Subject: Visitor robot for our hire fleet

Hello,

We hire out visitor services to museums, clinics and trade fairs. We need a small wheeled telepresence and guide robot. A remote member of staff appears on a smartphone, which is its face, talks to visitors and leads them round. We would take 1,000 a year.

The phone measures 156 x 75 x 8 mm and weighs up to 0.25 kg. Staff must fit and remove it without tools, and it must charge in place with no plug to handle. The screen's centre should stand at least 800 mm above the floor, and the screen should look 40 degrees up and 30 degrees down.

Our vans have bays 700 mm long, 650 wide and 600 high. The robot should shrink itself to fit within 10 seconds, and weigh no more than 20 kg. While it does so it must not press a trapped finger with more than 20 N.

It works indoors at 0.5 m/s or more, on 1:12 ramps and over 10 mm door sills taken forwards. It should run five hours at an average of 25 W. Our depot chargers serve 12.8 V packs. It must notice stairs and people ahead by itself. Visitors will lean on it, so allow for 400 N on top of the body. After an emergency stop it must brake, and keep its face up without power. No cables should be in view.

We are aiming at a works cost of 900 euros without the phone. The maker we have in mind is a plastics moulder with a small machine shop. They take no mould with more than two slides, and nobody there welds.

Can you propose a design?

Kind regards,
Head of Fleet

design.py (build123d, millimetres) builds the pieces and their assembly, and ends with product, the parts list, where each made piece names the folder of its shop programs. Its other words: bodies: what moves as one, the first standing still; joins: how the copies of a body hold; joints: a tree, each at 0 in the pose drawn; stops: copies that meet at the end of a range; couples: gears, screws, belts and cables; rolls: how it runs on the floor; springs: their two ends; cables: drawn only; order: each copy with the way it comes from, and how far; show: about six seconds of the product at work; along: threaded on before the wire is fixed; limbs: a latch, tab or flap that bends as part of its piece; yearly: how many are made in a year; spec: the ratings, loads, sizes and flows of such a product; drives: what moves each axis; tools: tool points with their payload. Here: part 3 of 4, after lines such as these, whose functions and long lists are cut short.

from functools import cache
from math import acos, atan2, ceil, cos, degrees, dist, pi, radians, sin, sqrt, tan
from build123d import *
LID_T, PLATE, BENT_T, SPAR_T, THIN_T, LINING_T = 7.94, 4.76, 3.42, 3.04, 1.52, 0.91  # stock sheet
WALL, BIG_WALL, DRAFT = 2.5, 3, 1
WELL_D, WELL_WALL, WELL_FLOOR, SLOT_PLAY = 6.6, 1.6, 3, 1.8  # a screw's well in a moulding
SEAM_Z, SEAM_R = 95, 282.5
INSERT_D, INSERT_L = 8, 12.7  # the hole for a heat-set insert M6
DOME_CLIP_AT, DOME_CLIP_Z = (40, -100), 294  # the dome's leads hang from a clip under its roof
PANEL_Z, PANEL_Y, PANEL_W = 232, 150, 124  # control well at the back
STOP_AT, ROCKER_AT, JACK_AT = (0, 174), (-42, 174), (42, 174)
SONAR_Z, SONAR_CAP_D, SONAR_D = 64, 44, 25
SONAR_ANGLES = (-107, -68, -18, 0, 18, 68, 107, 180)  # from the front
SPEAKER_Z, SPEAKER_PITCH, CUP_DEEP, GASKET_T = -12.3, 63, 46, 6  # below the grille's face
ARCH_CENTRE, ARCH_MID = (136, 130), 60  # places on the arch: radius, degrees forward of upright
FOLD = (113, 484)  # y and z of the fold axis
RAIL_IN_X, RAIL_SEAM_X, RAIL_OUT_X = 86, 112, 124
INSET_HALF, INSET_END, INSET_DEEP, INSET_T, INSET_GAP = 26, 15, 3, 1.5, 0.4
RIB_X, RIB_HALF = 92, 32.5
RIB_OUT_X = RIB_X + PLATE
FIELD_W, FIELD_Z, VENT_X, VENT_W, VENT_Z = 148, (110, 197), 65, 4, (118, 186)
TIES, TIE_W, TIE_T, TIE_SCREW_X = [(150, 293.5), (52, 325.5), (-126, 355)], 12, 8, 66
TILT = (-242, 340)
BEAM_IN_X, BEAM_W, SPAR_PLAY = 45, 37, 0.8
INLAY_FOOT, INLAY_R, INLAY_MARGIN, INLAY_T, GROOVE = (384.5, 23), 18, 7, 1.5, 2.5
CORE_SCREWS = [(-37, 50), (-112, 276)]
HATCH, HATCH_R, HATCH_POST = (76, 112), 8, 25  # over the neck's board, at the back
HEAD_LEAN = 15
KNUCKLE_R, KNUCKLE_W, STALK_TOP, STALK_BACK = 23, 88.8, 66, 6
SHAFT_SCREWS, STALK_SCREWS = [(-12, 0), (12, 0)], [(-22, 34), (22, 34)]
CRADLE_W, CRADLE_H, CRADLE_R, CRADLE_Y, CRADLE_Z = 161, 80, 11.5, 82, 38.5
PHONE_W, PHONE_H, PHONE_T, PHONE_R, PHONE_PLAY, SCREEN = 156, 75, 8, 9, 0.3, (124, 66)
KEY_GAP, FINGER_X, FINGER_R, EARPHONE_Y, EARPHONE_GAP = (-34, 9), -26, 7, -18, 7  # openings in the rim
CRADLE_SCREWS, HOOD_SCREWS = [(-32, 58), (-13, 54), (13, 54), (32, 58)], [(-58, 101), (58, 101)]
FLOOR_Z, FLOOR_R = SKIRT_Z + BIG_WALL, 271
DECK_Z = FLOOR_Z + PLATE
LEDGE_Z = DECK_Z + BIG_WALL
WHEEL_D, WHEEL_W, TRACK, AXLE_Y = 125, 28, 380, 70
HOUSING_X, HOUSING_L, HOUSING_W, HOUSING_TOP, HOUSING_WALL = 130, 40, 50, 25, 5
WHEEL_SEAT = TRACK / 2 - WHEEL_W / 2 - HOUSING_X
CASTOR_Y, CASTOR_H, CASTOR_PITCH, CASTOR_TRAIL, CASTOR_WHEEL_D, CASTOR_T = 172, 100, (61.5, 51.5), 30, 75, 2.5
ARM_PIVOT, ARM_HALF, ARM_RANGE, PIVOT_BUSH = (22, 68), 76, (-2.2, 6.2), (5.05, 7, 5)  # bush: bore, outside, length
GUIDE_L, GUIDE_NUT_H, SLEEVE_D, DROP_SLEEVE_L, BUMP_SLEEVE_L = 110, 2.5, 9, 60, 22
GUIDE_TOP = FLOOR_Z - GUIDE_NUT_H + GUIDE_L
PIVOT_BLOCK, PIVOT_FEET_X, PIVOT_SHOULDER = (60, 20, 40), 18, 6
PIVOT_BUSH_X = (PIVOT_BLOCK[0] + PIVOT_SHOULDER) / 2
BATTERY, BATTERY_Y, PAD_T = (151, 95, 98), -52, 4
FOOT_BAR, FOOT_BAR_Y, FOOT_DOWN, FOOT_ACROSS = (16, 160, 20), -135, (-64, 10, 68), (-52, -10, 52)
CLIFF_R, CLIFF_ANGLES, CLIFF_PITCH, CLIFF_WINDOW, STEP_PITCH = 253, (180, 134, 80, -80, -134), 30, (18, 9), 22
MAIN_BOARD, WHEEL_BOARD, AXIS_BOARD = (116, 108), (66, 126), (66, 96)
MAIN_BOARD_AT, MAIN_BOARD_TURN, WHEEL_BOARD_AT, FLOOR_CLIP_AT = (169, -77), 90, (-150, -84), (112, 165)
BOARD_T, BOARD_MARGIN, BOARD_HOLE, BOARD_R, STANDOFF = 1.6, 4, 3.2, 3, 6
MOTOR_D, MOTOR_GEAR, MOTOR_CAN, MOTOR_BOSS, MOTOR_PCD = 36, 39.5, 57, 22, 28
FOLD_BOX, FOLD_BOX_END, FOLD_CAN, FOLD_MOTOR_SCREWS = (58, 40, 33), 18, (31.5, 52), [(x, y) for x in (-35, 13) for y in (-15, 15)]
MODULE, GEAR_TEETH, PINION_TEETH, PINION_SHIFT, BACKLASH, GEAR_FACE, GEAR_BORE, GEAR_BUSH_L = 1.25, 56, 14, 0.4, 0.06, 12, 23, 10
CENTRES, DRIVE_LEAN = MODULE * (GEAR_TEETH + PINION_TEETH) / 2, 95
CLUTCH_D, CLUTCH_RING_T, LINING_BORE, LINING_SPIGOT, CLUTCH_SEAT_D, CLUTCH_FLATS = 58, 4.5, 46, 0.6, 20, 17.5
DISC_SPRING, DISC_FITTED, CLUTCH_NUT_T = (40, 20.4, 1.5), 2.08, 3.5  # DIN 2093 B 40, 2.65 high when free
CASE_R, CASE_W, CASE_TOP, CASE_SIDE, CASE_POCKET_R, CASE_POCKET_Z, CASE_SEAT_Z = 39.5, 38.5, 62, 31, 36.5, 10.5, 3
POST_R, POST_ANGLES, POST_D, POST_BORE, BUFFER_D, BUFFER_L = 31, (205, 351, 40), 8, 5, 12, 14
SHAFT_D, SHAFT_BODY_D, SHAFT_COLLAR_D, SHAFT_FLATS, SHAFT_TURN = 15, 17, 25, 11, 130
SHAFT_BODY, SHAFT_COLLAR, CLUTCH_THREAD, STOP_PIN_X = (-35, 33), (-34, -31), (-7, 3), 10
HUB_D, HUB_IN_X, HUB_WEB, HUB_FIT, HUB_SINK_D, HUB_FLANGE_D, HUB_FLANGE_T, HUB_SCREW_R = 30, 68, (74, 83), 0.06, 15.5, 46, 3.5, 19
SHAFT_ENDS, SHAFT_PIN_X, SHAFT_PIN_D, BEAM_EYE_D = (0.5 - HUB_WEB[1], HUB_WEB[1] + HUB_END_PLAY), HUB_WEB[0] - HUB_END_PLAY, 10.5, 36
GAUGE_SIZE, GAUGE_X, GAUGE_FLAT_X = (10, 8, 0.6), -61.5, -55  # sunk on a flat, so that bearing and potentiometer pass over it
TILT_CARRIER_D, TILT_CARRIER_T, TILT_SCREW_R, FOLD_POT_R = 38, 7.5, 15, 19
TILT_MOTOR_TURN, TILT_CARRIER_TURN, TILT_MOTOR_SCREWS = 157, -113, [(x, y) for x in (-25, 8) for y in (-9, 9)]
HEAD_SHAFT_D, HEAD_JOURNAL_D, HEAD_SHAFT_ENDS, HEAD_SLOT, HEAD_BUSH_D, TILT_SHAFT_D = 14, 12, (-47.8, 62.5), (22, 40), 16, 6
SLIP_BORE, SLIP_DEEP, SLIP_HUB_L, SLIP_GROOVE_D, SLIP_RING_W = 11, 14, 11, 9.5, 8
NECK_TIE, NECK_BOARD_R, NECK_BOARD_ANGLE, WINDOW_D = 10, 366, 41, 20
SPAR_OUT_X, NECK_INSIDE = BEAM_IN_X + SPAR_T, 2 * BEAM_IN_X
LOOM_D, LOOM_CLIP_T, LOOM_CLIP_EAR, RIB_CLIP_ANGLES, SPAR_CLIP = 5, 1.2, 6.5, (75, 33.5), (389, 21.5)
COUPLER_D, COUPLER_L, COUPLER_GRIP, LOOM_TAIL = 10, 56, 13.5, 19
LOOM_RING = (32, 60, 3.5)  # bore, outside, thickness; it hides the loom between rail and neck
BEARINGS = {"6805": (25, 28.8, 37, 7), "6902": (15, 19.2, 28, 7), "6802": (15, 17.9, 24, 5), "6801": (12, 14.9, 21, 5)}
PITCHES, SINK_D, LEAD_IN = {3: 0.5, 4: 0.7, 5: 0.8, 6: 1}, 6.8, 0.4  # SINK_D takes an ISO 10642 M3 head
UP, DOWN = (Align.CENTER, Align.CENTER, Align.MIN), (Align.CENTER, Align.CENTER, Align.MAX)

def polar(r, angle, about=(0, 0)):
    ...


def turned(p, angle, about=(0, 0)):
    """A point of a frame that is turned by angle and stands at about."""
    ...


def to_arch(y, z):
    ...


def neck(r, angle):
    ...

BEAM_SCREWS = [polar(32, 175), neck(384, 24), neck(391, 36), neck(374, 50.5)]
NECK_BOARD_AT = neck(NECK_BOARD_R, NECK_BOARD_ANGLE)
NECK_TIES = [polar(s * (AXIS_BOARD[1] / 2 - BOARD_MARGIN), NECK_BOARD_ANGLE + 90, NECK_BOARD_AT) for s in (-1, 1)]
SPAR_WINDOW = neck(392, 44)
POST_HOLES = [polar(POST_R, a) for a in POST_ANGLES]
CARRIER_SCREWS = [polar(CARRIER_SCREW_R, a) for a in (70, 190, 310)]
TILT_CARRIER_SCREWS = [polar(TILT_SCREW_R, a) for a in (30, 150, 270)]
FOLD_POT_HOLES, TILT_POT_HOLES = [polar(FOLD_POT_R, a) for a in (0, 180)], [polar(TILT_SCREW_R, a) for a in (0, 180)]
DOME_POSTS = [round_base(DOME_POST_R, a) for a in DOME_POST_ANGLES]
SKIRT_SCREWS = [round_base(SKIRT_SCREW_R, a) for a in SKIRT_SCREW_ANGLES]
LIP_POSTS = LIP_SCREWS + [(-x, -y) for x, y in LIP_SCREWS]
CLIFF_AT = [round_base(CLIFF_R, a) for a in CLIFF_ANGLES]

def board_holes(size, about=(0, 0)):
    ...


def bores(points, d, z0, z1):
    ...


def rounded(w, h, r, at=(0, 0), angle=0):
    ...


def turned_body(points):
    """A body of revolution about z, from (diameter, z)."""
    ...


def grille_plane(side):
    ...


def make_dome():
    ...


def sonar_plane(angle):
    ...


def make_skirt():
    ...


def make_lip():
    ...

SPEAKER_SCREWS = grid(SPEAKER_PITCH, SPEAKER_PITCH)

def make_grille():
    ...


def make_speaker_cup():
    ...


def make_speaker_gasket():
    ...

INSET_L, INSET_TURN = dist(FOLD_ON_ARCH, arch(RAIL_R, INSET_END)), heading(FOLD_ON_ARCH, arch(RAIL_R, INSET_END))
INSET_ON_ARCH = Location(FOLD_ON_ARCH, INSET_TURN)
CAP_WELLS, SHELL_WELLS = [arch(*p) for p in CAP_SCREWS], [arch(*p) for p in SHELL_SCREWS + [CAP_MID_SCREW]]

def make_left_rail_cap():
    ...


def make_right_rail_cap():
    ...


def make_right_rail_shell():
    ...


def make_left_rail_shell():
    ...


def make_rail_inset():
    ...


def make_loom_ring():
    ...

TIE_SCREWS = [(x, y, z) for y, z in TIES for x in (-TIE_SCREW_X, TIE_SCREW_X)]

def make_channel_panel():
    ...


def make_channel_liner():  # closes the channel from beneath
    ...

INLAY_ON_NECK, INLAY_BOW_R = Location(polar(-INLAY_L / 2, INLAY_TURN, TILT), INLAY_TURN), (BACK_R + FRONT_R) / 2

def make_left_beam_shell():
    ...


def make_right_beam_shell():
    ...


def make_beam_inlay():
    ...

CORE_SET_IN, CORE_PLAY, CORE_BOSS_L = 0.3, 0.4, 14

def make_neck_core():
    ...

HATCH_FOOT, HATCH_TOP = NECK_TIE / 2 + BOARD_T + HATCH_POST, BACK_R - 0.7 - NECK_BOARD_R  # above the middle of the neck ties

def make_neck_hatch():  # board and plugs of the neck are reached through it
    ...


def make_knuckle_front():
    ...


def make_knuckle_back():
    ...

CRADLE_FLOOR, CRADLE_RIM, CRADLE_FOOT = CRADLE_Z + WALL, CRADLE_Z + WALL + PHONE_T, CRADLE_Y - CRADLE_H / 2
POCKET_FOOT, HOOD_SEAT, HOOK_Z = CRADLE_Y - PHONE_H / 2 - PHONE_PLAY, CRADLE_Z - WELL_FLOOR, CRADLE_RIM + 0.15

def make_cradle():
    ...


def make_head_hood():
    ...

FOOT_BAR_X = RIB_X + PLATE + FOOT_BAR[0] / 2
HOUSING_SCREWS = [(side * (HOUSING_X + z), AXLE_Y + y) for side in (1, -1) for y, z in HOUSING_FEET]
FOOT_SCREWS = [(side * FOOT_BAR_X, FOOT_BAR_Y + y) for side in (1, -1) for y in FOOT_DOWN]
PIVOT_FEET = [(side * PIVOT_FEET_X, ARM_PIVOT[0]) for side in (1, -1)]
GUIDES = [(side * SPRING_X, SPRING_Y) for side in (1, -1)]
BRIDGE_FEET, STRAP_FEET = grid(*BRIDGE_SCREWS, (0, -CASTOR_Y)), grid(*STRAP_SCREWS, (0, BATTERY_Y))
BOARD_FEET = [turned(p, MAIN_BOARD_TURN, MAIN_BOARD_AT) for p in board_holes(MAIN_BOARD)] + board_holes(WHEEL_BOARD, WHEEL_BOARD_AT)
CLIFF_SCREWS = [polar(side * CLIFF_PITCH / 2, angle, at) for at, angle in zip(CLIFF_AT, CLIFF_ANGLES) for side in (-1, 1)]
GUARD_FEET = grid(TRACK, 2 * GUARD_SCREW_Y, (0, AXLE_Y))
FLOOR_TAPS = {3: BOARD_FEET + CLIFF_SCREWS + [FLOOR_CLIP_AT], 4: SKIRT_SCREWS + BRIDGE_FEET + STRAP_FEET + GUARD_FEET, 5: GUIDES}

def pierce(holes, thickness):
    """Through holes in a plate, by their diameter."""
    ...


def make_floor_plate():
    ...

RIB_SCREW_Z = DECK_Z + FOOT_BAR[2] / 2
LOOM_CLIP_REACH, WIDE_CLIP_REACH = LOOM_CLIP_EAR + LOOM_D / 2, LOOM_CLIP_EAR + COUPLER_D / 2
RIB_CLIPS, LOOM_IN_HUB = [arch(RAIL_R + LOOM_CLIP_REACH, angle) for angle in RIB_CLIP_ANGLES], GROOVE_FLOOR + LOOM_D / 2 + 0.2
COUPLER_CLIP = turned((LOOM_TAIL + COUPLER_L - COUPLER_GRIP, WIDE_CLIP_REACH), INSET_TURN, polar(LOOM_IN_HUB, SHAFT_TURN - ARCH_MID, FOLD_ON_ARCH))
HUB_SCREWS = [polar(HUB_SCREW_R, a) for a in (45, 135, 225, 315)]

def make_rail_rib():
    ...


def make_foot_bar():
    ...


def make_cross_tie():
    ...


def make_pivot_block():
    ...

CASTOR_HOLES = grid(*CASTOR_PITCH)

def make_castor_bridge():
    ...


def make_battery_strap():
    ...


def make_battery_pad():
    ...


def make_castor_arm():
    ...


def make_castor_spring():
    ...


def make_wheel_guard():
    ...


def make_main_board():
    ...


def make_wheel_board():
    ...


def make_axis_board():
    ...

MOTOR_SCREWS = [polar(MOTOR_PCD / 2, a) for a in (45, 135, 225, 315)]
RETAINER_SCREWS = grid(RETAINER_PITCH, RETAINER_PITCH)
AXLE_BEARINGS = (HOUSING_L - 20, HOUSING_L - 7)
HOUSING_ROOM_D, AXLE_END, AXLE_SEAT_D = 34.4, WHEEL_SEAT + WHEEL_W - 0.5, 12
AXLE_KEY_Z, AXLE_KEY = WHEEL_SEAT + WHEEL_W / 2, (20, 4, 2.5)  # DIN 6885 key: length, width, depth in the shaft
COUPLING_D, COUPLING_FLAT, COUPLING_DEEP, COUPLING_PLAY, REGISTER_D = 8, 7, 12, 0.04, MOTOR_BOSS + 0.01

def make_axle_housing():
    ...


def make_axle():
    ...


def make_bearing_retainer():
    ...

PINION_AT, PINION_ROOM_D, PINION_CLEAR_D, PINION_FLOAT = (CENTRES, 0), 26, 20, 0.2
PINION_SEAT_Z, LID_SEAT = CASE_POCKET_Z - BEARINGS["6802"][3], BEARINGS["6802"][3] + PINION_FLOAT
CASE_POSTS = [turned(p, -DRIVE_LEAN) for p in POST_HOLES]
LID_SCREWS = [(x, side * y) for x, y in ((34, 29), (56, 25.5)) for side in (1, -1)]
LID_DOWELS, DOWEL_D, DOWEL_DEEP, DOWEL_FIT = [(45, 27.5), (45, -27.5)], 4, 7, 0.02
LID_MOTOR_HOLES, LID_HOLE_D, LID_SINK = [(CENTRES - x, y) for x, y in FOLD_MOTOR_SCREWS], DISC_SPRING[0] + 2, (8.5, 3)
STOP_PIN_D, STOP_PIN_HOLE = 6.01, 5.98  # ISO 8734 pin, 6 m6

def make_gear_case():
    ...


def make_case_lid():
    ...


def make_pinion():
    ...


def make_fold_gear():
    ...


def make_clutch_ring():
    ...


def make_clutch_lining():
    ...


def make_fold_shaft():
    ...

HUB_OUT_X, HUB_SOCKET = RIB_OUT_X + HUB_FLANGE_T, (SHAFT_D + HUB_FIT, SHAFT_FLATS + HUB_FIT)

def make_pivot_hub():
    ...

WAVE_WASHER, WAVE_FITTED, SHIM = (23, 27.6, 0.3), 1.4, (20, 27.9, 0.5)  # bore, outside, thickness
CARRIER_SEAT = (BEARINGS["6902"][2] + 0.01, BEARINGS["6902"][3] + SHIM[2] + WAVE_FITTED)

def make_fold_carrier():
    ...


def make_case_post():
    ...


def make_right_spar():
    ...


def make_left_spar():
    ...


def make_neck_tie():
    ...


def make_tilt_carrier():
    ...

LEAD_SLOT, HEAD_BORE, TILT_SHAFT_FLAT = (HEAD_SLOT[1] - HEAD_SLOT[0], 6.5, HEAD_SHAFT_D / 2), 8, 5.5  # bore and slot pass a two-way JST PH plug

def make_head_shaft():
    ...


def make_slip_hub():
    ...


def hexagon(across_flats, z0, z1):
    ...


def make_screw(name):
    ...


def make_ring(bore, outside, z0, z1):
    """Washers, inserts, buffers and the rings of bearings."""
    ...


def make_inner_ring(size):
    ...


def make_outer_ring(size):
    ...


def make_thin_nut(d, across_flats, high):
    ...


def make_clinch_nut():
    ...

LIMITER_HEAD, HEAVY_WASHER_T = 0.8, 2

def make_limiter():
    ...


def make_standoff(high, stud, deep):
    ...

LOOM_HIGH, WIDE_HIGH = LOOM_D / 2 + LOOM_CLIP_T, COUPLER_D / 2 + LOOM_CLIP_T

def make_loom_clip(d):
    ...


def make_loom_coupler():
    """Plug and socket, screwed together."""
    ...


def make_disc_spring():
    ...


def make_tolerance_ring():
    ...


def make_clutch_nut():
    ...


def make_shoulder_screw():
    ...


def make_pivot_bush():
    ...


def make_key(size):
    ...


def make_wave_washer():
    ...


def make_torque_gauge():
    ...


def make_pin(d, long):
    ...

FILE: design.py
def make_gearmotor_gearbox():
    with BuildPart() as box:
        Cylinder(MOTOR_D / 2, MOTOR_GEAR, align=DOWN)
        chamfer(box.edges().filter_by(GeomType.CIRCLE), 0.4)
        Cylinder(MOTOR_BOSS / 2, 2.5, align=UP)
        add(bores(MOTOR_SCREWS, 3, -7, 0), mode=Mode.SUBTRACT)
        Cylinder(COUPLING_D / 2 + 0.1, 14, mode=Mode.SUBTRACT)
    return box.part


MOTOR_TAIL = -MOTOR_GEAR - MOTOR_CAN - 14


def make_gearmotor_motor():
    with BuildPart() as motor:
        with Locations((0, 0, -MOTOR_GEAR)):
            Cylinder(MOTOR_D / 2 - 0.1, MOTOR_CAN, align=DOWN)
        fillet(motor.edges().group_by(Axis.Z)[0], 1)
        add(bores([(0, 0)], 32, MOTOR_TAIL, -MOTOR_GEAR - MOTOR_CAN))  # encoder cap
        with Locations((0, -7, MOTOR_TAIL)):  # six-way socket
            Box(15, 5, 4.5, align=DOWN)
    return motor.part


def flatted_shaft(d, z0, z1, across_flat, flat_length):
    with BuildPart() as shaft:
        add(turned_body([(0, z0), (d, z0), (d, z1 - 0.4), (d - 0.8, z1), (0, z1)]))
        with Locations((across_flat, 0, z1)):
            Box(d, d, flat_length, align=DOWN, mode=Mode.SUBTRACT)
    return shaft.part


def make_gearmotor_shaft():
    return flatted_shaft(COUPLING_D, -7, 20, COUPLING_FLAT, 15)


FOLD_MOTOR_TAIL, FOLD_TAG_Y, FOLD_SHAFT_INSIDE = FOLD_BOX_END - FOLD_BOX[0] - FOLD_CAN[1], 10.4, 31


def make_fold_motor_gearbox():
    long, wide, high = FOLD_BOX
    with BuildPart() as box:
        extrude(rounded(long, wide, 3, (FOLD_BOX_END - long / 2, 0)), amount=-high)
        Cylinder(6.5, 1, align=UP)
        Cylinder(COUPLING_D / 2 + 0.05, 2 * FOLD_SHAFT_INSIDE, mode=Mode.SUBTRACT)
        add(bores(FOLD_MOTOR_SCREWS, 4, -6, 0), mode=Mode.SUBTRACT)
    return box.part


def make_fold_motor_motor():
    d, long = FOLD_CAN
    with BuildPart() as motor:
        with Locations(Location((FOLD_MOTOR_TAIL, 0, -FOLD_BOX[2] / 2), (0, 90, 0))):
            Cylinder(d / 2, long, align=UP)
            fillet(motor.faces().sort_by(Axis.X)[0].edges(), 1.5)
            Cylinder(0.2 * d, 2.4, align=DOWN)
    return motor.part


def make_fold_motor_tags():
    with BuildPart() as tags:
        with Locations(*[(FOLD_MOTOR_TAIL - 4, side * FOLD_TAG_Y, -FOLD_BOX[2] / 2) for side in (1, -1)]):
            Box(8, 0.5, 2.8)
            Cylinder(0.6, 3, rotation=(90, 0, 0), mode=Mode.SUBTRACT)
    return tags.part


def make_fold_motor_shaft():
    return flatted_shaft(COUPLING_D, -FOLD_SHAFT_INSIDE, 15, COUPLING_FLAT, 12)


def make_tilt_motor_gearbox():
    with BuildPart() as box:
        extrude(rounded(46, 32, 3, (-8.5, 0)), amount=-25)
        Cylinder(5, 0.8, align=UP)
        Cylinder(3.05, 50, mode=Mode.SUBTRACT)
        add(bores(TILT_MOTOR_SCREWS, 3, -5.5, 0), mode=Mode.SUBTRACT)
    return box.part


def make_tilt_motor_motor():
    with BuildPart() as motor:
        with Locations(Plane.YZ.offset(-31.5).shift_origin((-31.5, 0, -12.5))):
            Cylinder(12.2, 31, align=DOWN)
            Cylinder(4.9, 33.4, align=DOWN)
        with Locations((-66.5, 8, -12.5), (-66.5, -8, -12.5)):  # tags
            Box(8, 0.5, 2.8)
    return motor.part


def make_tilt_motor_shaft():
    return flatted_shaft(TILT_SHAFT_D, -25, 14, TILT_SHAFT_FLAT, 11)


POT_T, POT_EAR = 6, 3


def make_pot_body(bore, ear_r):
    with BuildPart() as body:
        Cylinder(ear_r - 3.2, POT_T, align=UP)
        with BuildSketch():
            SlotCenterToCenter(2 * ear_r, 7)
        extrude(amount=POT_EAR)
        with Locations((0, ear_r - 4, 0)):  # three-way socket
            Box(9, 6, POT_T, align=UP)
        add(pierce({bore + 4.2: [(0, 0)], 3.2: [(-ear_r, 0), (ear_r, 0)]}, POT_T), mode=Mode.SUBTRACT)
    return body.part


def make_pot_rotor(bore):
    return make_ring(bore - 0.08, bore + 4, 0.5, POT_T)


def make_wheel_centre():
    rim = WHEEL_D - 24
    with BuildPart() as centre:
        add(turned_body([(AXLE_SEAT_D, 0), (28, 0), (30, 11), (rim - 8, 11), (rim - 7, 0), (rim, 0), (rim, WHEEL_W), (rim - 7, WHEEL_W),
                         (rim - 8, 17), (30, 17), (28, WHEEL_W), (AXLE_SEAT_D, WHEEL_W)]))
        Box(AXLE_SEAT_D / 2 + 1.8, AXLE_KEY[1], WHEEL_W, align=(Align.MIN, Align.CENTER, Align.MIN), mode=Mode.SUBTRACT)
        with PolarLocations(31, 6):
            Cylinder(10, WHEEL_W, align=UP, mode=Mode.SUBTRACT)
    return centre.part


def make_tyre():
    with BuildPart() as tyre:
        Cylinder(WHEEL_D / 2, WHEEL_W, align=UP)
        fillet(tyre.edges().filter_by(GeomType.CIRCLE), 7)
        Cylinder(WHEEL_D / 2 - 12, WHEEL_W, align=UP, mode=Mode.SUBTRACT)
    return tyre.part


CASTOR_AXLE = (-CASTOR_TRAIL, 0, CASTOR_WHEEL_D / 2 - CASTOR_H)


def make_castor_plate():
    with BuildPart() as plate:
        extrude(rounded(77, 67, 6), amount=-CASTOR_T)
        add(bores(CASTOR_HOLES, 8.2, -CASTOR_T, 0), mode=Mode.SUBTRACT)
        add(turned_body([(0, -CASTOR_T), (36, -CASTOR_T), (46, -6.6), (10, -6.6), (10, -14.2), (14.8, -14.2), (9.6, -16.6), (0, -16.6)]))  # race and king pin
    return plate.part


def make_castor_fork():
    crown, wide = -11.5, 37
    with BuildPart() as fork:
        with BuildSketch(Plane.YZ):
            with Locations((0, crown - CASTOR_H)):
                RectangleRounded(wide, 2 * CASTOR_H, 6)
                RectangleRounded(wide - 2 * CASTOR_T, 2 * (CASTOR_H - CASTOR_T), 6 - CASTOR_T, mode=Mode.SUBTRACT)
        extrude(amount=50, both=True)
        with BuildSketch(Plane.XZ) as side:
            Polygon((25, -11), (-25, -11), (-43, -73), (-25, -73), (25, -20), align=None)
            fillet(side.vertices().group_by(Axis.Y)[0], 9)
        extrude(amount=wide, both=True, mode=Mode.INTERSECT)
        add(turned_body([(0, crown), (50, crown), (46, -7), (0, -7)]))
        add(bores([(0, 0)], 10.2, -15, 0), mode=Mode.SUBTRACT)
        with Locations(Location(CASTOR_AXLE, (90, 0, 0))):
            Cylinder(4, 50)
            add([hexagon(13, z, z + 5.2) for z in (wide / 2, -wide / 2 - 5.2)])
    return fork.part


def make_castor_wheel():
    with BuildPart() as wheel:
        with Locations(Location(CASTOR_AXLE, (90, 0, 0))):
            Cylinder(CASTOR_WHEEL_D / 2, 25)
            fillet(wheel.edges().filter_by(GeomType.CIRCLE), 4)
            with Locations((0, 0, 12.5), (0, 0, -12.5)):  # the rim lies in from the tread
                Cylinder(28.5, 1.5, mode=Mode.SUBTRACT)
                Cylinder(24.75, 15, mode=Mode.SUBTRACT)
            Cylinder(9.2, 31.6)
            Cylinder(4.1, 40, mode=Mode.SUBTRACT)
    return wheel.part


def make_speaker_frame():
    with BuildPart() as frame:
        add(turned_body([(0, -20), (56, -20), (71.8, 0), (71.8, 0.8), (70, 0.8), (54.2, -19.2), (0, -19.2)]))
        with PolarLocations(31.5, 4), Locations((0, 0, -9.6)):
            Box(12, 30, 10, mode=Mode.SUBTRACT)
        with BuildSketch():
            Circle(39)
            RectangleRounded(SPEAKER_PITCH + 8, SPEAKER_PITCH + 8, 4)
            Circle(35, mode=Mode.SUBTRACT)
            with Locations(*SPEAKER_SCREWS):
                Circle(2, mode=Mode.SUBTRACT)
        extrude(amount=0.8)
        add(turned_body([(0, -20), (48, -20), (48, -23), (50, -23), (50, -31), (48, -31), (48, -34), (0, -34)]))  # magnet
    return frame.part


def make_speaker_cone():
    line = [(74, 0.8), (69, 0.8), (63, 3), (57, 0.8), (19, -16.7), (10, -14.2), (0, -13.3)]
    return turned_body(line + [(d, z + 0.4) for d, z in line[::-1]])


def barbs(d, panel):
    """Two sprung wings that hold a round part in its hole."""
    with BuildPart() as wings:
        with BuildSketch(Plane.YZ):
            Polygon((d / 2 - 1, -panel), (d / 2 - 1, -panel - 8), (d / 2 - 0.2, -panel - 8), (d / 2 + 0.6, -panel), align=None)
            mirror(about=Plane.YZ)
        extrude(amount=2, both=True)
    return wings.part


def make_grommet():
    bore, body, long = 16, WINDOW_D - 0.1, SPAR_T + 8
    with BuildPart() as grommet:
        add(turned_body([(bore, -long), (body, -long), (body, 0), (23, 0), (23, 1.6), (bore + 1.6, 1.6), (bore, 0.8)]))
        add(barbs(WINDOW_D, SPAR_T + 0.05))
    return grommet.part


def make_sonar():
    with BuildPart() as sonar:
        add(turned_body([(0, -20), (SONAR_D - 0.1, -20), (SONAR_D - 0.1, 0), (SONAR_CAP_D, 0), (SONAR_CAP_D, 1.2), (SONAR_CAP_D - 2, 2), (0, 2)]))
        add(barbs(SONAR_D, BIG_WALL + 0.05))
    return sonar.part


def make_cliff_sensor():
    with BuildPart() as sensor:
        extrude(rounded(CLIFF_PITCH + 8, 12, 3), amount=2)
        Box(21, 12, 11, align=UP)
        add(bores([(-4, 0), (4, 0)], 6, -2, 0))  # lenses
        with GridLocations(CLIFF_PITCH, 0, 2, 1):
            Cylinder(1.6, 4, mode=Mode.SUBTRACT)
    return sensor.part


def make_step_sensor():
    with BuildPart() as sensor:
        extrude(rounded(STEP_PITCH + 8, TIE_T, 3), amount=2)
        Box(15, 10, 9, align=UP)
        add(bores([(0, -2.4), (0, 2.4)], 3.6, 9, 10))  # lenses, one above the other behind the vent
        with GridLocations(STEP_PITCH, 0, 2, 1):
            Cylinder(1.6, 4, mode=Mode.SUBTRACT)
    return sensor.part


def make_battery():
    with BuildPart() as battery:
        Box(*BATTERY, align=UP)
        fillet(battery.edges().filter_by(Axis.Y), 3)
        with Locations((45, BATTERY[1] / 2, 54), (60, BATTERY[1] / 2, 54)):  # 6.3 tabs
            Box(6.3, 16, 0.8)
    return battery.part


def make_stop_button_body():
    return turned_body([(0, -13), (22, -13), (22, 0), (29.5, 0), (29.5, 11), (0, 11)])

def make_stop_button_head():
    with BuildPart() as head:
        add(bores([(0, 0)], 40, 20, 39))
        fillet(head.edges().group_by(Axis.Z)[-1], 9.5)
        add(bores([(0, 0)], 18, 11, 20))
    return head.part


def make_stop_button_contacts():
    with BuildPart() as contacts:
        with Locations((0, 0, -13)):
            Box(29.5, 29.5, 6, align=DOWN)
            with GridLocations(0, 10.2, 1, 2):  # one block in the motor rail, one in the relays' coil circuit
                Box(38, 10, 34, align=DOWN)
    return contacts.part


def make_main_switch():
    with BuildPart() as switch:
        add(turned_body([(0, -14), (19.7, -14), (19.7, 0), (23, 0), (23, 1), (21, 2), (16.6, 2), (15, 4), (0, 4)]))
        add(barbs(20, WALL + 0.05))
        with Locations((0, -3.5, -14), (0, 3.5, -14)):
            Box(4.8, 0.8, 8, align=DOWN)
    return switch.part


def make_charging_jack():
    return turned_body([(0, -13), (6.5, -13), (6.5, -8), (8, -8), (8, 0), (10, 0), (10, 2), (5.6, 2), (5.6, -7), (2.1, -7), (2.1, 0), (0, 0)])


def make_phone():
    bezel = -(PHONE_W + SCREEN[0]) / 4
    with BuildPart() as phone:
        extrude(rounded(PHONE_W, PHONE_H, PHONE_R), amount=PHONE_T)
        fillet(phone.edges().group_by(Axis.Z)[0], 2.5)
        with BuildSketch(Plane.XY.offset(PHONE_T)):  # screen, earpiece and camera
            Rectangle(*SCREEN)
            with Locations((bezel, 0)):
                SlotOverall(12, 1.6, rotation=90)
            with Locations((bezel, -18)):
                Circle(2)
        extrude(amount=-1, mode=Mode.SUBTRACT)
        with BuildSketch(Plane.XZ.offset(PHONE_H / 2)):  # keys
            with Locations((-5, 5)):
                SlotOverall(24, 2.6)
        extrude(amount=0.6)
        with BuildSketch(Plane.YZ.offset(-PHONE_W / 2)):  # earphone socket
            with Locations((EARPHONE_Y, 5)):
                Circle(1.8)
        extrude(amount=5, mode=Mode.SUBTRACT)
        with BuildSketch(Plane.YZ.offset(PHONE_W / 2)):  # USB socket and microphone
            with Locations((0, 5)):
                SlotOverall(8, 2.8)
            with Locations((12, 5)):
                Circle(0.6)
        extrude(amount=-5, mode=Mode.SUBTRACT)
    return phone.part


def make_phone_display():
    with BuildPart() as display:
        with Locations((0, 0, PHONE_T)):
            Box(*SCREEN, 1, align=DOWN)
    return display.part


COIL_SOCKET = (18, -4, -9.5)


def make_charging_coil():
    with BuildPart() as coil:
        extrude(rounded(50, 38, 4), amount=-3.5)
        with Locations(COIL_SOCKET):  # two-way socket
            Box(6, 4.5, 6, align=UP)
    return coil.part


# ================================================================ where things stand; of a pair the left or the front one comes first
def side_plane(x, at, angle=0):
    """A side view at x, with its origin at y, z."""
    return Plane(origin=(x, *at), x_dir=(0, *polar(1, angle)), z_dir=(1, 0, 0)).location


def on_arch(x):
    return side_plane(x, ARCH_CENTRE, ARCH_MID)


def on_neck(x, angle=0):
    return side_plane(x, FOLD, angle)


def on_tilt(x, angle=0):
    return side_plane(x, TILT_AT, angle)


def on_pivot(x):
    return side_plane(x, ARM_PIVOT)


def over(points, z, frame=Pos()):
    return [frame * Pos(x, y, z) for x, y in points]


def under(points, z, frame=Pos()):
    return [place * FLIP for place in over(points, z, frame)]


def both_sides(frame, points, x, facing=1):
    """Screws at x and -x, their heads outward, or inward for a facing of -1."""
    return [place for side in (1, -1) for place in (over if side * facing > 0 else under)(points, 0, frame(side * x))]


def within(frames, places):
    return [frame * place for frame in frames for place in places]


def sideways(r, z):
    """On a shaft's +x side, with z pointing outward and x along the shaft."""
    return Plane(origin=(r, 0, z), x_dir=(0, 0, 1), z_dir=(1, 0, 0)).location


FLIP, BACK = Rot(180, 0, 0), Rot(0, 180, 0)
TILT_AT = turned(TILT, 0, FOLD)
CHANNEL = Pos(0, *ARCH_CENTRE) * Rot(ARCH_MID, 0, 0)
HEAD, HEAD_SHAFT = Pos(0, *TILT_AT) * Rot(90 - HEAD_LEAN, 0, 0), on_tilt(0, 90 - HEAD_LEAN)
GRILLES = [grille_plane(side).location for side in (1, -1)]
SONARS = [sonar_plane(angle).location for angle in SONAR_ANGLES]
HOUSINGS = [Plane(origin=(side * HOUSING_X, AXLE_Y, WHEEL_D / 2), x_dir=(0, side, 0), z_dir=(side, 0, 0)).location for side in (1, -1)]
AXLES = [housing * Rot(0, 0, 90) for housing in HOUSINGS]
AXLE_BEARING_PLACES = within(AXLES, [Pos(0, 0, z) for z in AXLE_BEARINGS])
CASTOR_PLATES = [Pos(0, side * CASTOR_Y, CASTOR_H) for side in (-1, 1)]
CASTORS = within(CASTOR_PLATES, [Rot(0, 0, -90)])
CLIFFS = [Pos(*at, DECK_Z) * Rot(0, 0, angle) for at, angle in zip(CLIFF_AT, CLIFF_ANGLES)]
STEPS = [CHANNEL * Pos(side * VENT_X, TIES[2][0] - TIE_W / 2, TIES[2][1]) * Rot(90, 0, 0) for side in (1, -1)]
FOLD_SHAFT, GEAR_CASE = on_neck(0, SHAFT_TURN), on_neck(-BEAM_IN_X, DRIVE_LEAN)
HUBS = [FOLD_SHAFT, FOLD_SHAFT * FLIP]
SHAFT_WASHERS = [hub * Pos(0, 0, x) for hub, x in zip(HUBS, (SHAFT_ENDS[1], HUB_WEB[1]))]
GAUGE = FOLD_SHAFT * sideways(SHAFT_FLATS / 2, GAUGE_X)
INSETS = [on_arch(side * (RAIL_OUT_X - INSET_DEEP)) * INSET_ON_ARCH * hand for side, hand in ((1, Pos()), (-1, FLIP))]
INLAYS = [on_neck(side * (BEAM_IN_X + BEAM_W - INLAY_T)) * INLAY_ON_NECK * hand for side, hand in ((1, Pos()), (-1, BACK))]
GEAR_X = SHAFT_COLLAR[1] + CLUTCH_RING_T + LINING_T
DISC_X = GEAR_X + GEAR_FACE + LINING_T + CLUTCH_RING_T
CASE_LID, PINION = GEAR_CASE * Pos(0, 0, CASE_W), GEAR_CASE * Location(PINION_AT, 180 / PINION_TEETH)
FOLD_MOTOR = CASE_LID * Pos(*PINION_AT, LID_T) * BACK
FOLD_BEARINGS = [on_neck(SHAFT_BODY[1]), on_neck(CASE_SEAT_Z - BEAM_IN_X)]
PINION_BEARINGS = [PINION * Pos(0, 0, z) for z in (CASE_W + PINION_FLOAT, PINION_SEAT_Z)]
SLIP_HUB = HEAD_SHAFT * Pos(0, 0, HEAD_SHAFT_ENDS[0] + SLIP_DEEP - SLIP_HUB_L)
TILT_MOTOR = on_tilt(-SPAR_OUT_X, TILT_MOTOR_TURN)
FOLD_POT, TILT_POT = on_neck(-SPAR_OUT_X) * BACK, on_tilt(SPAR_OUT_X + TILT_CARRIER_T, TILT_CARRIER_TURN)
NECK_DECK = Pos(0, *turned(NECK_BOARD_AT, 0, FOLD)) * Rot(NECK_BOARD_ANGLE - 90, 0, 0)
MAIN_PCB, BASE_PCB = Pos(*MAIN_BOARD_AT, DECK_Z + STANDOFF) * Rot(0, 0, MAIN_BOARD_TURN), Pos(*WHEEL_BOARD_AT, DECK_Z + STANDOFF)
NECK_PCB = NECK_DECK * Pos(0, 0, NECK_TIE / 2)
STOP, ROCKER, JACK = (Pos(*at, PANEL_Z) for at in (STOP_AT, ROCKER_AT, JACK_AT))
PHONE = HEAD * Pos(0, CRADLE_Y, CRADLE_FLOOR)
COIL = HEAD * Pos(0, CRADLE_Y + 6, CRADLE_Z)
ARM_TOP = CASTOR_H + BENT_T
LOOM_CLIPS = [*[on_arch(RIB_OUT_X) * Location(at, angle - ARCH_MID - 90) for at, angle in zip(RIB_CLIPS, RIB_CLIP_ANGLES)],
              *[on_neck(side * SPAR_OUT_X) * Location(neck(*SPAR_CLIP), SPAR_CLIP[1]) * hand for side, hand in ((1, Pos()), (-1, FLIP))]]
COUPLER_POST = on_arch(RIB_OUT_X) * Location(COUPLER_CLIP, INSET_TURN - 90)
WIDE_CLIPS = [COUPLER_POST * Pos(0, 0, STANDOFF), Pos(*DOME_CLIP_AT, DOME_CLIP_Z) * Rot(0, 0, 90) * FLIP, Pos(*FLOOR_CLIP_AT, DECK_Z)]
COUPLER = WIDE_CLIPS[0] * Pos(WIDE_CLIP_REACH, COUPLER_GRIP, WIDE_HIGH) * Rot(90, 0, 0)
RIB_FEET = [to_arch(FOOT_BAR_Y + y, RIB_SCREW_Z) for y in FOOT_ACROSS]

SCREWS = {
    "Wheel motor screw, thread lock": ("ISO4762 M3x10", within(HOUSINGS, over(MOTOR_SCREWS, HOUSING_WALL))),
    "Retainer screw": ("ISO7380 M3x8", within(HOUSINGS, over(RETAINER_SCREWS, HOUSING_L + THIN_T))),
    "Wheel screw, thread lock": ("ISO7380 M5x12", within(AXLES, [Pos(0, 0, WHEEL_SEAT + WHEEL_W + 1)])),
    "Housing screw": ("ISO7380 M5x12", under(HOUSING_SCREWS, FLOOR_Z)),
    "Castor screw, thread lock": ("ISO7380 M8x12", within(CASTOR_PLATES, under(CASTOR_HOLES, -CASTOR_T))),
    "Bridge screw": ("ISO7380 M4x8", over(BRIDGE_FEET, DECK_Z + BENT_T)),
    "Pivot block screw": ("ISO7380 M5x12", under(PIVOT_FEET, FLOOR_Z)),
    "Spring guide screw": (f"ISO4762 M5x{GUIDE_L}", over(GUIDES, GUIDE_TOP)),
    "Strap screw": ("ISO7380 M4x6", over(STRAP_FEET, DECK_Z + THIN_T)),
    "Board screw": ("ISO7380 M3x5", over(BOARD_FEET, DECK_Z + STANDOFF + BOARD_T)),
    "Cliff sensor screw": ("ISO7380 M3x6", over(CLIFF_SCREWS, DECK_Z + 2)),
    "Step sensor screw": ("ISO7380 M3x8", within(STEPS, over([(-STEP_PITCH / 2, 0), (STEP_PITCH / 2, 0)], 2))),
    "Guard screw": ("ISO7380 M4x8", over(GUARD_FEET, DECK_Z + WALL)),
    "Skirt screw": ("ISO7380 M4x8", over(SKIRT_SCREWS, LEDGE_Z + 0.5)),
    "Foot bar screw": ("ISO7380 M5x12", under(FOOT_SCREWS, FLOOR_Z)),
    "Rib screw": ("ISO7380 M5x12", both_sides(on_arch, RIB_FEET, RIB_X, -1)),
    "Cross tie screw": ("ISO7380 M4x12", both_sides(on_arch, TIES, RIB_OUT_X)),
    "Rail shell screw": ("ISO7380 M3x8", both_sides(on_arch, SHELL_WELLS[:-1], RIB_X - WELL_FLOOR, -1)),
    "Rail middle screw": ("TAPPING 2.9x19", both_sides(on_arch, SHELL_WELLS[-1:], RIB_X - WELL_FLOOR, -1)),
    "Rail cap screw": ("ISO7380 M3x8", both_sides(on_arch, CAP_WELLS, RIB_OUT_X + WELL_FLOOR)),
    "Channel screw": ("TAPPING 2.9x16", [CHANNEL * Pos(x, y, z - TIE_T / 2 - (2 if y > 0 else 0)) * FLIP for x, y, z in TIE_SCREWS]),
    "Hub screw, thread lock": ("ISO7380 M4x8", within(HUBS, over(HUB_SCREWS, HUB_OUT_X))),
    "Fold shaft screw, thread lock": ("ISO4762 M5x10", within(SHAFT_WASHERS, [Pos(0, 0, HEAVY_WASHER_T)])),
    "Fold motor screw, thread lock": ("ISO7380 M4x10", under(LID_MOTOR_HOLES, LID_SINK[1], CASE_LID)),
    "Lid screw": ("ISO4762 M4x16", over(LID_SCREWS, LID_T, CASE_LID)),
    "Gear case screw, thread lock": ("ISO7380 M4x10", under(POST_HOLES, 0, on_neck(-SPAR_OUT_X))),
    "Case post screw": ("ISO4762 M4x55", over(POST_HOLES, 0, on_neck(SPAR_OUT_X))),
    "Fold carrier screw, thread lock": ("ISO7380 M4x10", over(CARRIER_SCREWS, 0, on_neck(SPAR_OUT_X))),
    "Neck tie screw": ("ISO7380 M4x10", both_sides(on_neck, NECK_TIES, SPAR_OUT_X)),
    "Hatch screw": ("ISO7380 M3x8", over(board_holes(AXIS_BOARD), HATCH_FOOT + WELL_FLOOR, NECK_DECK)),
    "Loom clip screw": ("ISO7380 M3x6", within(LOOM_CLIPS + WIDE_CLIPS[::2], [Pos(0, 0, 2 * LOOM_CLIP_T)])),
    "Dome clip screw": ("TAPPING 2.9x13", [WIDE_CLIPS[1] * Pos(0, 0, 2 * LOOM_CLIP_T)]),
    "Core screw": ("TAPPING 2.9x16", over(CORE_SCREWS, 0, on_neck(SPAR_OUT_X))),
    "Tilt motor screw": ("ISO10642 M3x8", over(TILT_MOTOR_SCREWS, SPAR_T, TILT_MOTOR)),
    "Tilt carrier screw": ("ISO10642 M3x8", under(TILT_CARRIER_SCREWS, 0, on_tilt(BEAM_IN_X, TILT_CARRIER_TURN))),
    "Potentiometer screw": ("ISO7380 M3x6", over(FOLD_POT_HOLES, POT_EAR, FOLD_POT) + over(TILT_POT_HOLES, POT_EAR, TILT_POT)),
    "Beam screw": ("ISO7380 M3x6", both_sides(on_neck, BEAM_SCREWS, SPAR_OUT_X + WELL_FLOOR)),
    "Knuckle screw": ("TAPPING 2.9x25", over(SHAFT_SCREWS, HEAD_SHAFT_D / 2 + WELL_FLOOR, HEAD * BACK)),
    "Stalk screw": ("TAPPING 2.9x16", over(STALK_SCREWS, WELL_FLOOR, HEAD * BACK)),
    "Cradle screw": ("TAPPING 2.9x9.5", over(CRADLE_SCREWS, KNUCKLE_R + WELL_FLOOR, HEAD)),
    "Hood screw": ("TAPPING 2.9x9.5", over(HOOD_SCREWS, HOOD_SEAT - 0.5 + WELL_FLOOR, HEAD)),
    "Speaker screw": ("TAPPING 2.9x9.5", within(GRILLES, under(SPEAKER_SCREWS, SPEAKER_Z - WALL))),
    "Dome screw": ("ISO7380 M6x12", under(DOME_POSTS, SEAM_Z - WELL_FLOOR - LIMITER_HEAD)),
    "Lip screw": ("TAPPING 2.9x16", under(LIP_POSTS, SEAM_Z - WELL_FLOOR)),
}


def screws(name):
    standard, places = SCREWS[name]
    return [place * make_screw(standard) for place in places]


def copies(piece, places):
    return [place * piece for place in places]


if __name__ == "__main__":
    assembly = Compound(children=[
        Pos(0, 0, FLOOR_Z) * make_floor_plate(),  # Floor plate-1
        *copies(make_axle_housing(), HOUSINGS),  # Axle housing
        *copies(make_gearmotor_gearbox(), HOUSINGS),  # Wheel gearbox
        *copies(make_gearmotor_motor(), HOUSINGS),  # Wheel motor
        *copies(make_gearmotor_shaft(), AXLES),  # Wheel motor shaft
        *copies(make_axle(), AXLES),  # Axle
        *copies(make_inner_ring("6805"), AXLE_BEARING_PLACES),  # Axle bearing inner ring
        *copies(make_outer_ring("6805"), AXLE_BEARING_PLACES),  # Axle bearing outer ring
        *copies(make_bearing_retainer(), within(HOUSINGS, [Pos(0, 0, HOUSING_L)])),  # Bearing retainer
        *copies(make_key(AXLE_KEY), within(AXLES, [sideways(AXLE_SEAT_D / 2 - AXLE_KEY[2], AXLE_KEY_Z)])),  # Wheel key
        *copies(make_wheel_centre(), within(AXLES, [Pos(0, 0, WHEEL_SEAT)])),  # Wheel centre
        *copies(make_tyre(), within(AXLES, [Pos(0, 0, WHEEL_SEAT)])),  # Tyre
        *copies(make_ring(5.3, 15, 0, 1), within(AXLES, [Pos(0, 0, WHEEL_SEAT + WHEEL_W)])),  # Wheel washer
        *copies(make_wheel_guard(), [Pos(0, AXLE_Y, DECK_Z) * Rot(0, 0, angle) * Pos(TRACK / 2, 0) for angle in (0, 180)]),  # Wheel guard
        *copies(make_castor_plate(), CASTOR_PLATES),  # Castor plate
        *copies(make_castor_fork(), CASTORS),  # Castor fork
        *copies(make_castor_wheel(), CASTORS),  # Castor wheel
        *copies(make_clinch_nut(), within(CASTOR_PLATES, over(CASTOR_HOLES, BENT_T))),  # Clinch nut
        Pos(0, -CASTOR_Y, DECK_Z) * make_castor_bridge(),  # Castor bridge-1
        Pos(0, CASTOR_Y, CASTOR_H) * Rot(0, 0, 180) * make_castor_arm(),  # Castor arm-1
        Pos(0, ARM_PIVOT[0], DECK_Z) * make_pivot_block(),  # Pivot block-1
        *copies(make_shoulder_screw(), both_sides(on_pivot, [(0, 0)], PIVOT_BLOCK[0] / 2)),  # Pivot shoulder screw, thread lock
        *copies(make_pivot_bush(), both_sides(on_pivot, [(0, 0)], PIVOT_BUSH_X)),  # Pivot bush
        *copies(make_castor_spring(), over(GUIDES, ARM_TOP)),  # Castor spring
        *copies(make_ring(5.3, 15, 0, 1), over(GUIDES, GUIDE_TOP - 1)),  # Spring washer
        *copies(make_thin_nut(5, 8, GUIDE_NUT_H), under(GUIDES, FLOOR_Z)),  # Guide lock nut
        *copies(make_ring(4.95, SLEEVE_D, -BUMP_SLEEVE_L, 0), over(GUIDES, GUIDE_TOP - 1)),  # Bump sleeve
        *copies(make_ring(4.95, SLEEVE_D, 0, DROP_SLEEVE_L), over(GUIDES, DECK_Z)),  # Stop sleeve
        Pos(0, BATTERY_Y, DECK_Z) * make_battery(),  # Battery-1
        Pos(0, BATTERY_Y, DECK_Z + BATTERY[2]) * make_battery_pad(),  # Battery pad-1
        Pos(0, BATTERY_Y, DECK_Z) * make_battery_strap(),  # Battery strap-1
        *copies(make_standoff(STANDOFF, 4, 4.5), over(BOARD_FEET, DECK_Z) + [COUPLER_POST]),  # Standoff
        MAIN_PCB * make_main_board(),  # Main board-1
        BASE_PCB * make_wheel_board(),  # Wheel board-1
        NECK_PCB * make_axis_board(),  # Axis board-1
        *copies(make_cliff_sensor(), CLIFFS),  # Cliff sensor
        *copies(make_step_sensor(), STEPS),  # Step sensor
        Pos() * make_skirt(),  # Skirt-1
        *copies(make_ring(4.3, 9, 0, 0.5), over(SKIRT_SCREWS, LEDGE_Z)),  # Skirt washer
        *copies(make_sonar(), SONARS),  # Ultrasonic sensor
        Pos() * make_dome(),  # Dome-1
        *copies(make_ring(6, INSERT_D, -INSERT_L, 0), under(DOME_POSTS, SEAM_Z)),  # Dome insert
        *copies(make_limiter(), under(DOME_POSTS, SEAM_Z)),  # Compression limiter
        *copies(make_lip(), [Pos(), Rot(0, 0, 180)]),  # Lip
        *copies(make_grille(), GRILLES),  # Grille
        *copies(make_speaker_frame(), within(GRILLES, [Pos(0, 0, SPEAKER_Z)])),  # Speaker
        *copies(make_speaker_cone(), within(GRILLES, [Pos(0, 0, SPEAKER_Z)])),  # Speaker cone
        *copies(make_speaker_gasket(), within(GRILLES, [Pos(0, 0, SPEAKER_Z)])),  # Speaker gasket
        *copies(make_speaker_cup(), within(GRILLES, [Pos(0, 0, SPEAKER_Z) * BACK])),  # Speaker cup
        STOP * make_stop_button_body(),  # Stop button body-1
        STOP * make_stop_button_head(),  # Stop button head-1
        STOP * make_ring(22, 29, -WALL - 6, -WALL),  # Stop button nut-1
        STOP * make_stop_button_contacts(),  # Stop button contacts-1
        ROCKER * make_main_switch(),  # Main switch-1
        JACK * make_charging_jack(),  # Charging jack-1
        JACK * Pos(0, 0, -WALL - 4) * make_thin_nut(8, 13, 4),  # Jack nut-1
        *copies(make_foot_bar(), over([(FOOT_BAR_X, FOOT_BAR_Y), (-FOOT_BAR_X, FOOT_BAR_Y)], DECK_Z)),  # Foot bar
        *copies(make_rail_rib(), [on_arch(RIB_X), on_arch(-RIB_OUT_X)]),  # Rail rib
        *copies(make_cross_tie(), [CHANNEL * Pos(0, y, z) for y, z in TIES]),  # Cross tie
        on_arch(RAIL_SEAM_X) * make_left_rail_shell(),  # Left rail shell-1
        on_arch(-RAIL_SEAM_X) * make_right_rail_shell(),  # Right rail shell-1
        on_arch(RAIL_SEAM_X) * make_left_rail_cap(),  # Left rail cap-1
        on_arch(-RAIL_SEAM_X) * make_right_rail_cap(),  # Right rail cap-1
        *copies(make_rail_inset(), INSETS),  # Rail inset
        on_neck(RAIL_IN_X - LOOM_RING[2]) * make_loom_ring(),  # Loom ring-1
        CHANNEL * make_channel_panel(),  # Channel panel-1
        CHANNEL * make_channel_liner(),  # Channel liner-1
        FOLD_SHAFT * make_fold_shaft(),  # Fold shaft-1
        GAUGE * make_torque_gauge(),  # Torque gauge-1
        *copies(make_pivot_hub(), HUBS),  # Pivot hub
        *copies(make_ring(5.3, 15, 0, HEAVY_WASHER_T), SHAFT_WASHERS),  # Fold shaft washer
        *copies(make_clutch_ring(), [on_neck(SHAFT_COLLAR[1], SHAFT_TURN), on_neck(DISC_X, SHAFT_TURN) * FLIP]),  # Clutch ring
        *copies(make_clutch_lining(), [on_neck(GEAR_X - LINING_T), on_neck(GEAR_X + GEAR_FACE)]),  # Clutch lining
        on_neck(GEAR_X, DRIVE_LEAN) * make_fold_gear(),  # Fold gear-1
        on_neck(GEAR_X + GEAR_FACE / 2) * make_ring(CLUTCH_SEAT_D + 0.04, GEAR_BORE, -GEAR_BUSH_L / 2, GEAR_BUSH_L / 2),  # Gear bush-1
        on_neck(DISC_X) * make_disc_spring(),  # Disc spring-1
        *copies(make_clutch_nut(), [on_neck(DISC_X + DISC_FITTED + k * CLUTCH_NUT_T) for k in (0, 1)]),  # Clutch nut
        FOLD_SHAFT * sideways(9, STOP_PIN_X) * FLIP * make_pin(STOP_PIN_D, 45),  # Stop pin-1
        *copies(make_inner_ring("6902"), FOLD_BEARINGS),  # Fold bearing inner ring
        *copies(make_outer_ring("6902"), FOLD_BEARINGS),  # Fold bearing outer ring
        FOLD_BEARINGS[0] * Pos(0, 0, BEARINGS["6902"][3]) * make_ring(*SHIM[:2], 0, SHIM[2]),  # Shim ring-1
        FOLD_BEARINGS[0] * Pos(0, 0, CARRIER_SEAT[1] - WAVE_FITTED) * make_wave_washer(),  # Wave washer-1
        GEAR_CASE * make_gear_case(),  # Gear case-1
        *copies(make_pin(DOWEL_D, 12), over(LID_DOWELS, -DOWEL_DEEP, CASE_LID)),  # Lid dowel
        CASE_LID * make_case_lid(),  # Case lid-1
        *copies(make_case_post(), over(CASE_POSTS, LID_T, CASE_LID)),  # Case post
        *copies(make_ring(POST_D - 0.2, BUFFER_D, -BUFFER_L / 2, BUFFER_L / 2), over(POST_HOLES[:2], 0, on_neck(STOP_PIN_X))),  # Stop buffer
        PINION * make_pinion(),  # Pinion-1
        *copies(make_inner_ring("6802"), PINION_BEARINGS),  # Pinion bearing inner ring
        *copies(make_outer_ring("6802"), PINION_BEARINGS),  # Pinion bearing outer ring
        FOLD_MOTOR * make_fold_motor_gearbox(),  # Fold gearbox-1
        FOLD_MOTOR * make_fold_motor_motor(),  # Fold motor-1
        FOLD_MOTOR * make_fold_motor_tags(),  # Fold motor tags-1
        PINION * Pos(0, 0, CASE_W + LID_T) * FLIP * make_fold_motor_shaft(),  # Fold motor shaft-1
        on_neck(SHAFT_BODY[1]) * make_fold_carrier(),  # Fold bearing carrier-1
        FOLD_POT * make_pot_body(SHAFT_D, FOLD_POT_R),  # Fold potentiometer-1
        FOLD_POT * make_pot_rotor(SHAFT_D),  # Fold potentiometer rotor-1
        on_neck(BEAM_IN_X) * make_left_spar(),  # Left spar-1
        on_neck(-SPAR_OUT_X) * make_right_spar(),  # Right spar-1
        *copies(make_neck_tie(), over([(0, side * (AXIS_BOARD[1] / 2 - BOARD_MARGIN)) for side in (1, -1)], 0, NECK_DECK)),  # Neck tie
        on_neck(CORE_PLAY - BEAM_IN_X, NECK_BOARD_ANGLE) * make_neck_core(),  # Neck core-1
        *copies(make_standoff(HATCH_POST, 6, 7), over(board_holes(AXIS_BOARD), BOARD_T, NECK_PCB)),  # Hatch standoff
        NECK_DECK * make_neck_hatch(),  # Neck hatch-1
        *copies(make_grommet(), both_sides(on_neck, [SPAR_WINDOW], SPAR_OUT_X)),  # Grommet
        *copies(make_loom_clip(LOOM_D), LOOM_CLIPS),  # Loom clip
        *copies(make_loom_clip(COUPLER_D), WIDE_CLIPS),  # Wide clip
        COUPLER * make_loom_coupler(),  # Loom coupler-1
        on_neck(BEAM_IN_X) * make_left_beam_shell(),  # Left beam shell-1
        on_neck(-BEAM_IN_X) * make_right_beam_shell(),  # Right beam shell-1
        *copies(make_beam_inlay(), INLAYS),  # Beam inlay
        TILT_MOTOR * make_tilt_motor_gearbox(),  # Tilt gearbox-1
        TILT_MOTOR * make_tilt_motor_motor(),  # Tilt motor-1
        HEAD_SHAFT * Pos(0, 0, -SPAR_OUT_X) * make_tilt_motor_shaft(),  # Tilt motor shaft-1
        HEAD_SHAFT * make_head_shaft(),  # Head shaft-1
        SLIP_HUB * make_slip_hub(),  # Slip hub-1
        SLIP_HUB * Pos(0, 0, SLIP_HUB_L / 2) * make_tolerance_ring(),  # Tolerance ring-1
        on_tilt(-SPAR_OUT_X) * make_ring(HEAD_SHAFT_D + 0.06, HEAD_BUSH_D + 0.04, 0, 3),  # Head bush-1
        on_tilt(SPAR_OUT_X, TILT_CARRIER_TURN) * make_tilt_carrier(),  # Tilt bearing carrier-1

        on_tilt(SPAR_OUT_X) * make_inner_ring("6801"),  # Tilt bearing inner ring-1
        on_tilt(SPAR_OUT_X) * make_outer_ring("6801"),  # Tilt bearing outer ring-1
        TILT_POT * make_pot_body(HEAD_JOURNAL_D, TILT_SCREW_R),  # Tilt potentiometer-1
        TILT_POT * make_pot_rotor(HEAD_JOURNAL_D),  # Tilt potentiometer rotor-1
        HEAD * make_knuckle_front(),  # Knuckle front-1
        HEAD * BACK * make_knuckle_back(),  # Knuckle back-1
        HEAD * make_cradle(),  # Cradle-1
        HEAD * make_head_hood(),  # Head hood-1
        COIL * make_charging_coil(),  # Charging coil-1
        PHONE * make_phone(),  # Phone-1
        PHONE * make_phone_display(),  # Phone display-1
        *screws("Wheel motor screw, thread lock"),  # Wheel motor screw, thread lock
        *screws("Retainer screw"),  # Retainer screw
        *screws("Wheel screw, thread lock"),  # Wheel screw, thread lock
        *screws("Housing screw"),  # Housing screw
        *screws("Castor screw, thread lock"),  # Castor screw, thread lock
        *screws("Bridge screw"),  # Bridge screw
        *screws("Pivot block screw"),  # Pivot block screw
        *screws("Spring guide screw"),  # Spring guide screw
        *screws("Strap screw"),  # Strap screw
        *screws("Board screw"),  # Board screw
        *screws("Cliff sensor screw"),  # Cliff sensor screw
        *screws("Step sensor screw"),  # Step sensor screw
        *screws("Guard screw"),  # Guard screw
        *screws("Skirt screw"),  # Skirt screw
        *screws("Foot bar screw"),  # Foot bar screw
        *screws("Rib screw"),  # Rib screw
        *screws("Cross tie screw"),  # Cross tie screw
        *screws("Rail shell screw"),  # Rail shell screw
        *screws("Rail middle screw"),  # Rail middle screw
        *screws("Rail cap screw"),  # Rail cap screw
        *screws("Channel screw"),  # Channel screw
        *screws("Hub screw, thread lock"),  # Hub screw, thread lock
        *screws("Fold shaft screw, thread lock"),  # Fold shaft screw, thread lock
        *screws("Fold motor screw, thread lock"),  # Fold motor screw, thread lock
        *screws("Lid screw"),  # Lid screw
        *screws("Gear case screw, thread lock"),  # Gear case screw, thread lock
        *screws("Case post screw"),  # Case post screw
        *screws("Fold carrier screw, thread lock"),  # Fold carrier screw, thread lock
        *screws("Neck tie screw"),  # Neck tie screw
        *screws("Hatch screw"),  # Hatch screw
        *screws("Loom clip screw"),  # Loom clip screw
        *screws("Dome clip screw"),  # Dome clip screw
        *screws("Core screw"),  # Core screw
        *screws("Tilt motor screw"),  # Tilt motor screw
        *screws("Tilt carrier screw"),  # Tilt carrier screw
        *screws("Potentiometer screw"),  # Potentiometer screw
        *screws("Beam screw"),  # Beam screw
        *screws("Knuckle screw"),  # Knuckle screw
        *screws("Stalk screw"),  # Stalk screw
        *screws("Cradle screw"),  # Cradle screw
        *screws("Hood screw"),  # Hood screw
        *screws("Speaker screw"),  # Speaker screw
        *screws("Dome screw"),  # Dome screw
        *screws("Lip screw"),  # Lip screw
    ])


# ================================================================ the product
def each(*names):
    """Every copy of these screws."""
    return [f"{name}-{k + 1}" for name in names for k in range(len(SCREWS[name][1]))]


def nth(name, first, count=1):
    return [f"{name}-{k}" for k in range(first, first + count)]


def side_of(name, k):
    """The screws of the left or front half (1) or of the other (2)."""
    half = len(SCREWS[name][1]) // 2
    return nth(name, 1 + (k - 1) * half, half)


def spot(place, *point):
    return [round(v, 3) for v in (place * Pos(*point)).position]


def way(place, *direction):
    return [round(v, 5) for v in (place * Pos(*direction)).position - place.position]


def put(names, direction=None, travel=30, **more):
    names = [names] if isinstance(names, str) else names
    return {"put": names, "from": direction, "travel": travel, **more} if direction else {"put": names, **more}


def drive_in(names):
    """Screws of one size that go in side by side, each along its axis."""
    name, number = names[0].rsplit("-", 1)
    standard, places = SCREWS[name]
    return put(names, way(places[int(number) - 1], 0, 0, 1), float(standard.split("x")[-1]) + 6)


def group(name, *steps):
    return {"group": name, "steps": list(steps)}


def rings(name, k=1):
    return [f"{name} inner ring-{k}", f"{name} outer ring-{k}"]


def thread(d, pitch, start, end, male=False):
    return {"male": male, "d": d, "pitch": pitch, "from": list(start), "to": list(end)}


def made(material, finish, *names, **more):
    return {name: {"folder": name.lower().replace(" ", "_"), "material": material, "finish": finish, **more} for name in names}


def bought(name, material, finish, grams, **more):
    return {"bought": name, "material": material, "finish": finish, "grams": grams, **more}


LEFT, RIGHT, ABOVE, BELOW = [1, 0, 0], [-1, 0, 0], [0, 0, 1], [0, 0, -1]
GEARMOTOR = "planetary gear motor 36 mm, 12 V, 100 rpm, 1.5 N m, encoder"
FOLD_GEARMOTOR = "worm gear motor 12 V 10 rpm, 3.5 N m, 58 x 40, shaft 8 mm"
TILT_GEARMOTOR = "worm gear motor JGY-370, 12 V, 10 rpm, 1 N m"
DRIVE_WHEEL = "drive wheel 125 x 28, bore 12 with keyway, rubber on nylon, 50 kg"
CASTOR = "swivel castor, top plate 77 x 67, 75 x 25 rubber, 60 kg"
LOUDSPEAKER = "3 inch loudspeaker, 4 ohm, 10 W"
STOP_BUTTON = "latching emergency stop mushroom, hole 22, 2 NC, 10 A"
SMARTPHONE = "smartphone 5.5 inch, 156 x 75 x 8, with camera and microphone"
LARGE_WASHER = bought("large or penny washer ISO7093 M5, 15 x 1, zinc steel", "zinc steel", "zinc steel", 1.2)

PIECES = {
    **made("ABS", "white plastic", "Dome", "Lip", "Channel panel", "Channel liner", "Left beam shell", "Right beam shell", "Beam inlay", "Cradle", "Head hood"),
    **made("ABS", "black plastic", "Skirt", "Grille", "Speaker cup", "Left rail shell", "Right rail shell", "Left rail cap", "Right rail cap", "Rail inset",
           "Neck core", "Neck hatch", "Knuckle front", "Knuckle back", "Wheel guard"),
    **made("foam", "dark grey", "Speaker gasket", "Battery pad"),
    **made("foam", "black", "Loom ring"),
    **made("aluminium 5052-H32", "aluminium", "Floor plate", threads=[thread(m, PITCHES[m], (*p, 0), (*p, PLATE)) for m in FLOOR_TAPS for p in FLOOR_TAPS[m]]),
    **made("aluminium 5052-H32", "aluminium", "Case lid", "Castor arm", "Castor bridge"),
    **made("aluminium 5052-H32", "white paint", "Left spar", "Right spar"),
    **made("aluminium 6061-T6", "aluminium", "Rail rib", "Foot bar", "Cross tie", "Neck tie", "Pivot block", "Axle housing", "Gear case", "Case post",
           "Fold bearing carrier", "Tilt bearing carrier"),
    **made("aluminium 6061-T6", "black", "Pivot hub"),
    **made("steel DC01", "zinc steel", "Battery strap", "Bearing retainer"),
    **made("steel C45", "blackened steel", "Axle", "Head shaft", "Clutch ring", "Slip hub"),
    **made("steel C45", "blackened steel", "Fold shaft", threads=[thread(CLUTCH_SEAT_D, 1, *[(0, 0, z) for z in CLUTCH_THREAD], True)]),
    **made("alloy steel 42CrMo4", "blackened steel", "Pinion", "Fold gear"),
    **made("phosphor bronze", "bronze", "Clutch lining"),
    **made("spring steel", "steel", "Castor spring"),
    **made("FR4", "green", "Main board", "Wheel board", "Axis board"),
    **{name: {"bought": standard} for name, (standard, _) in SCREWS.items()},
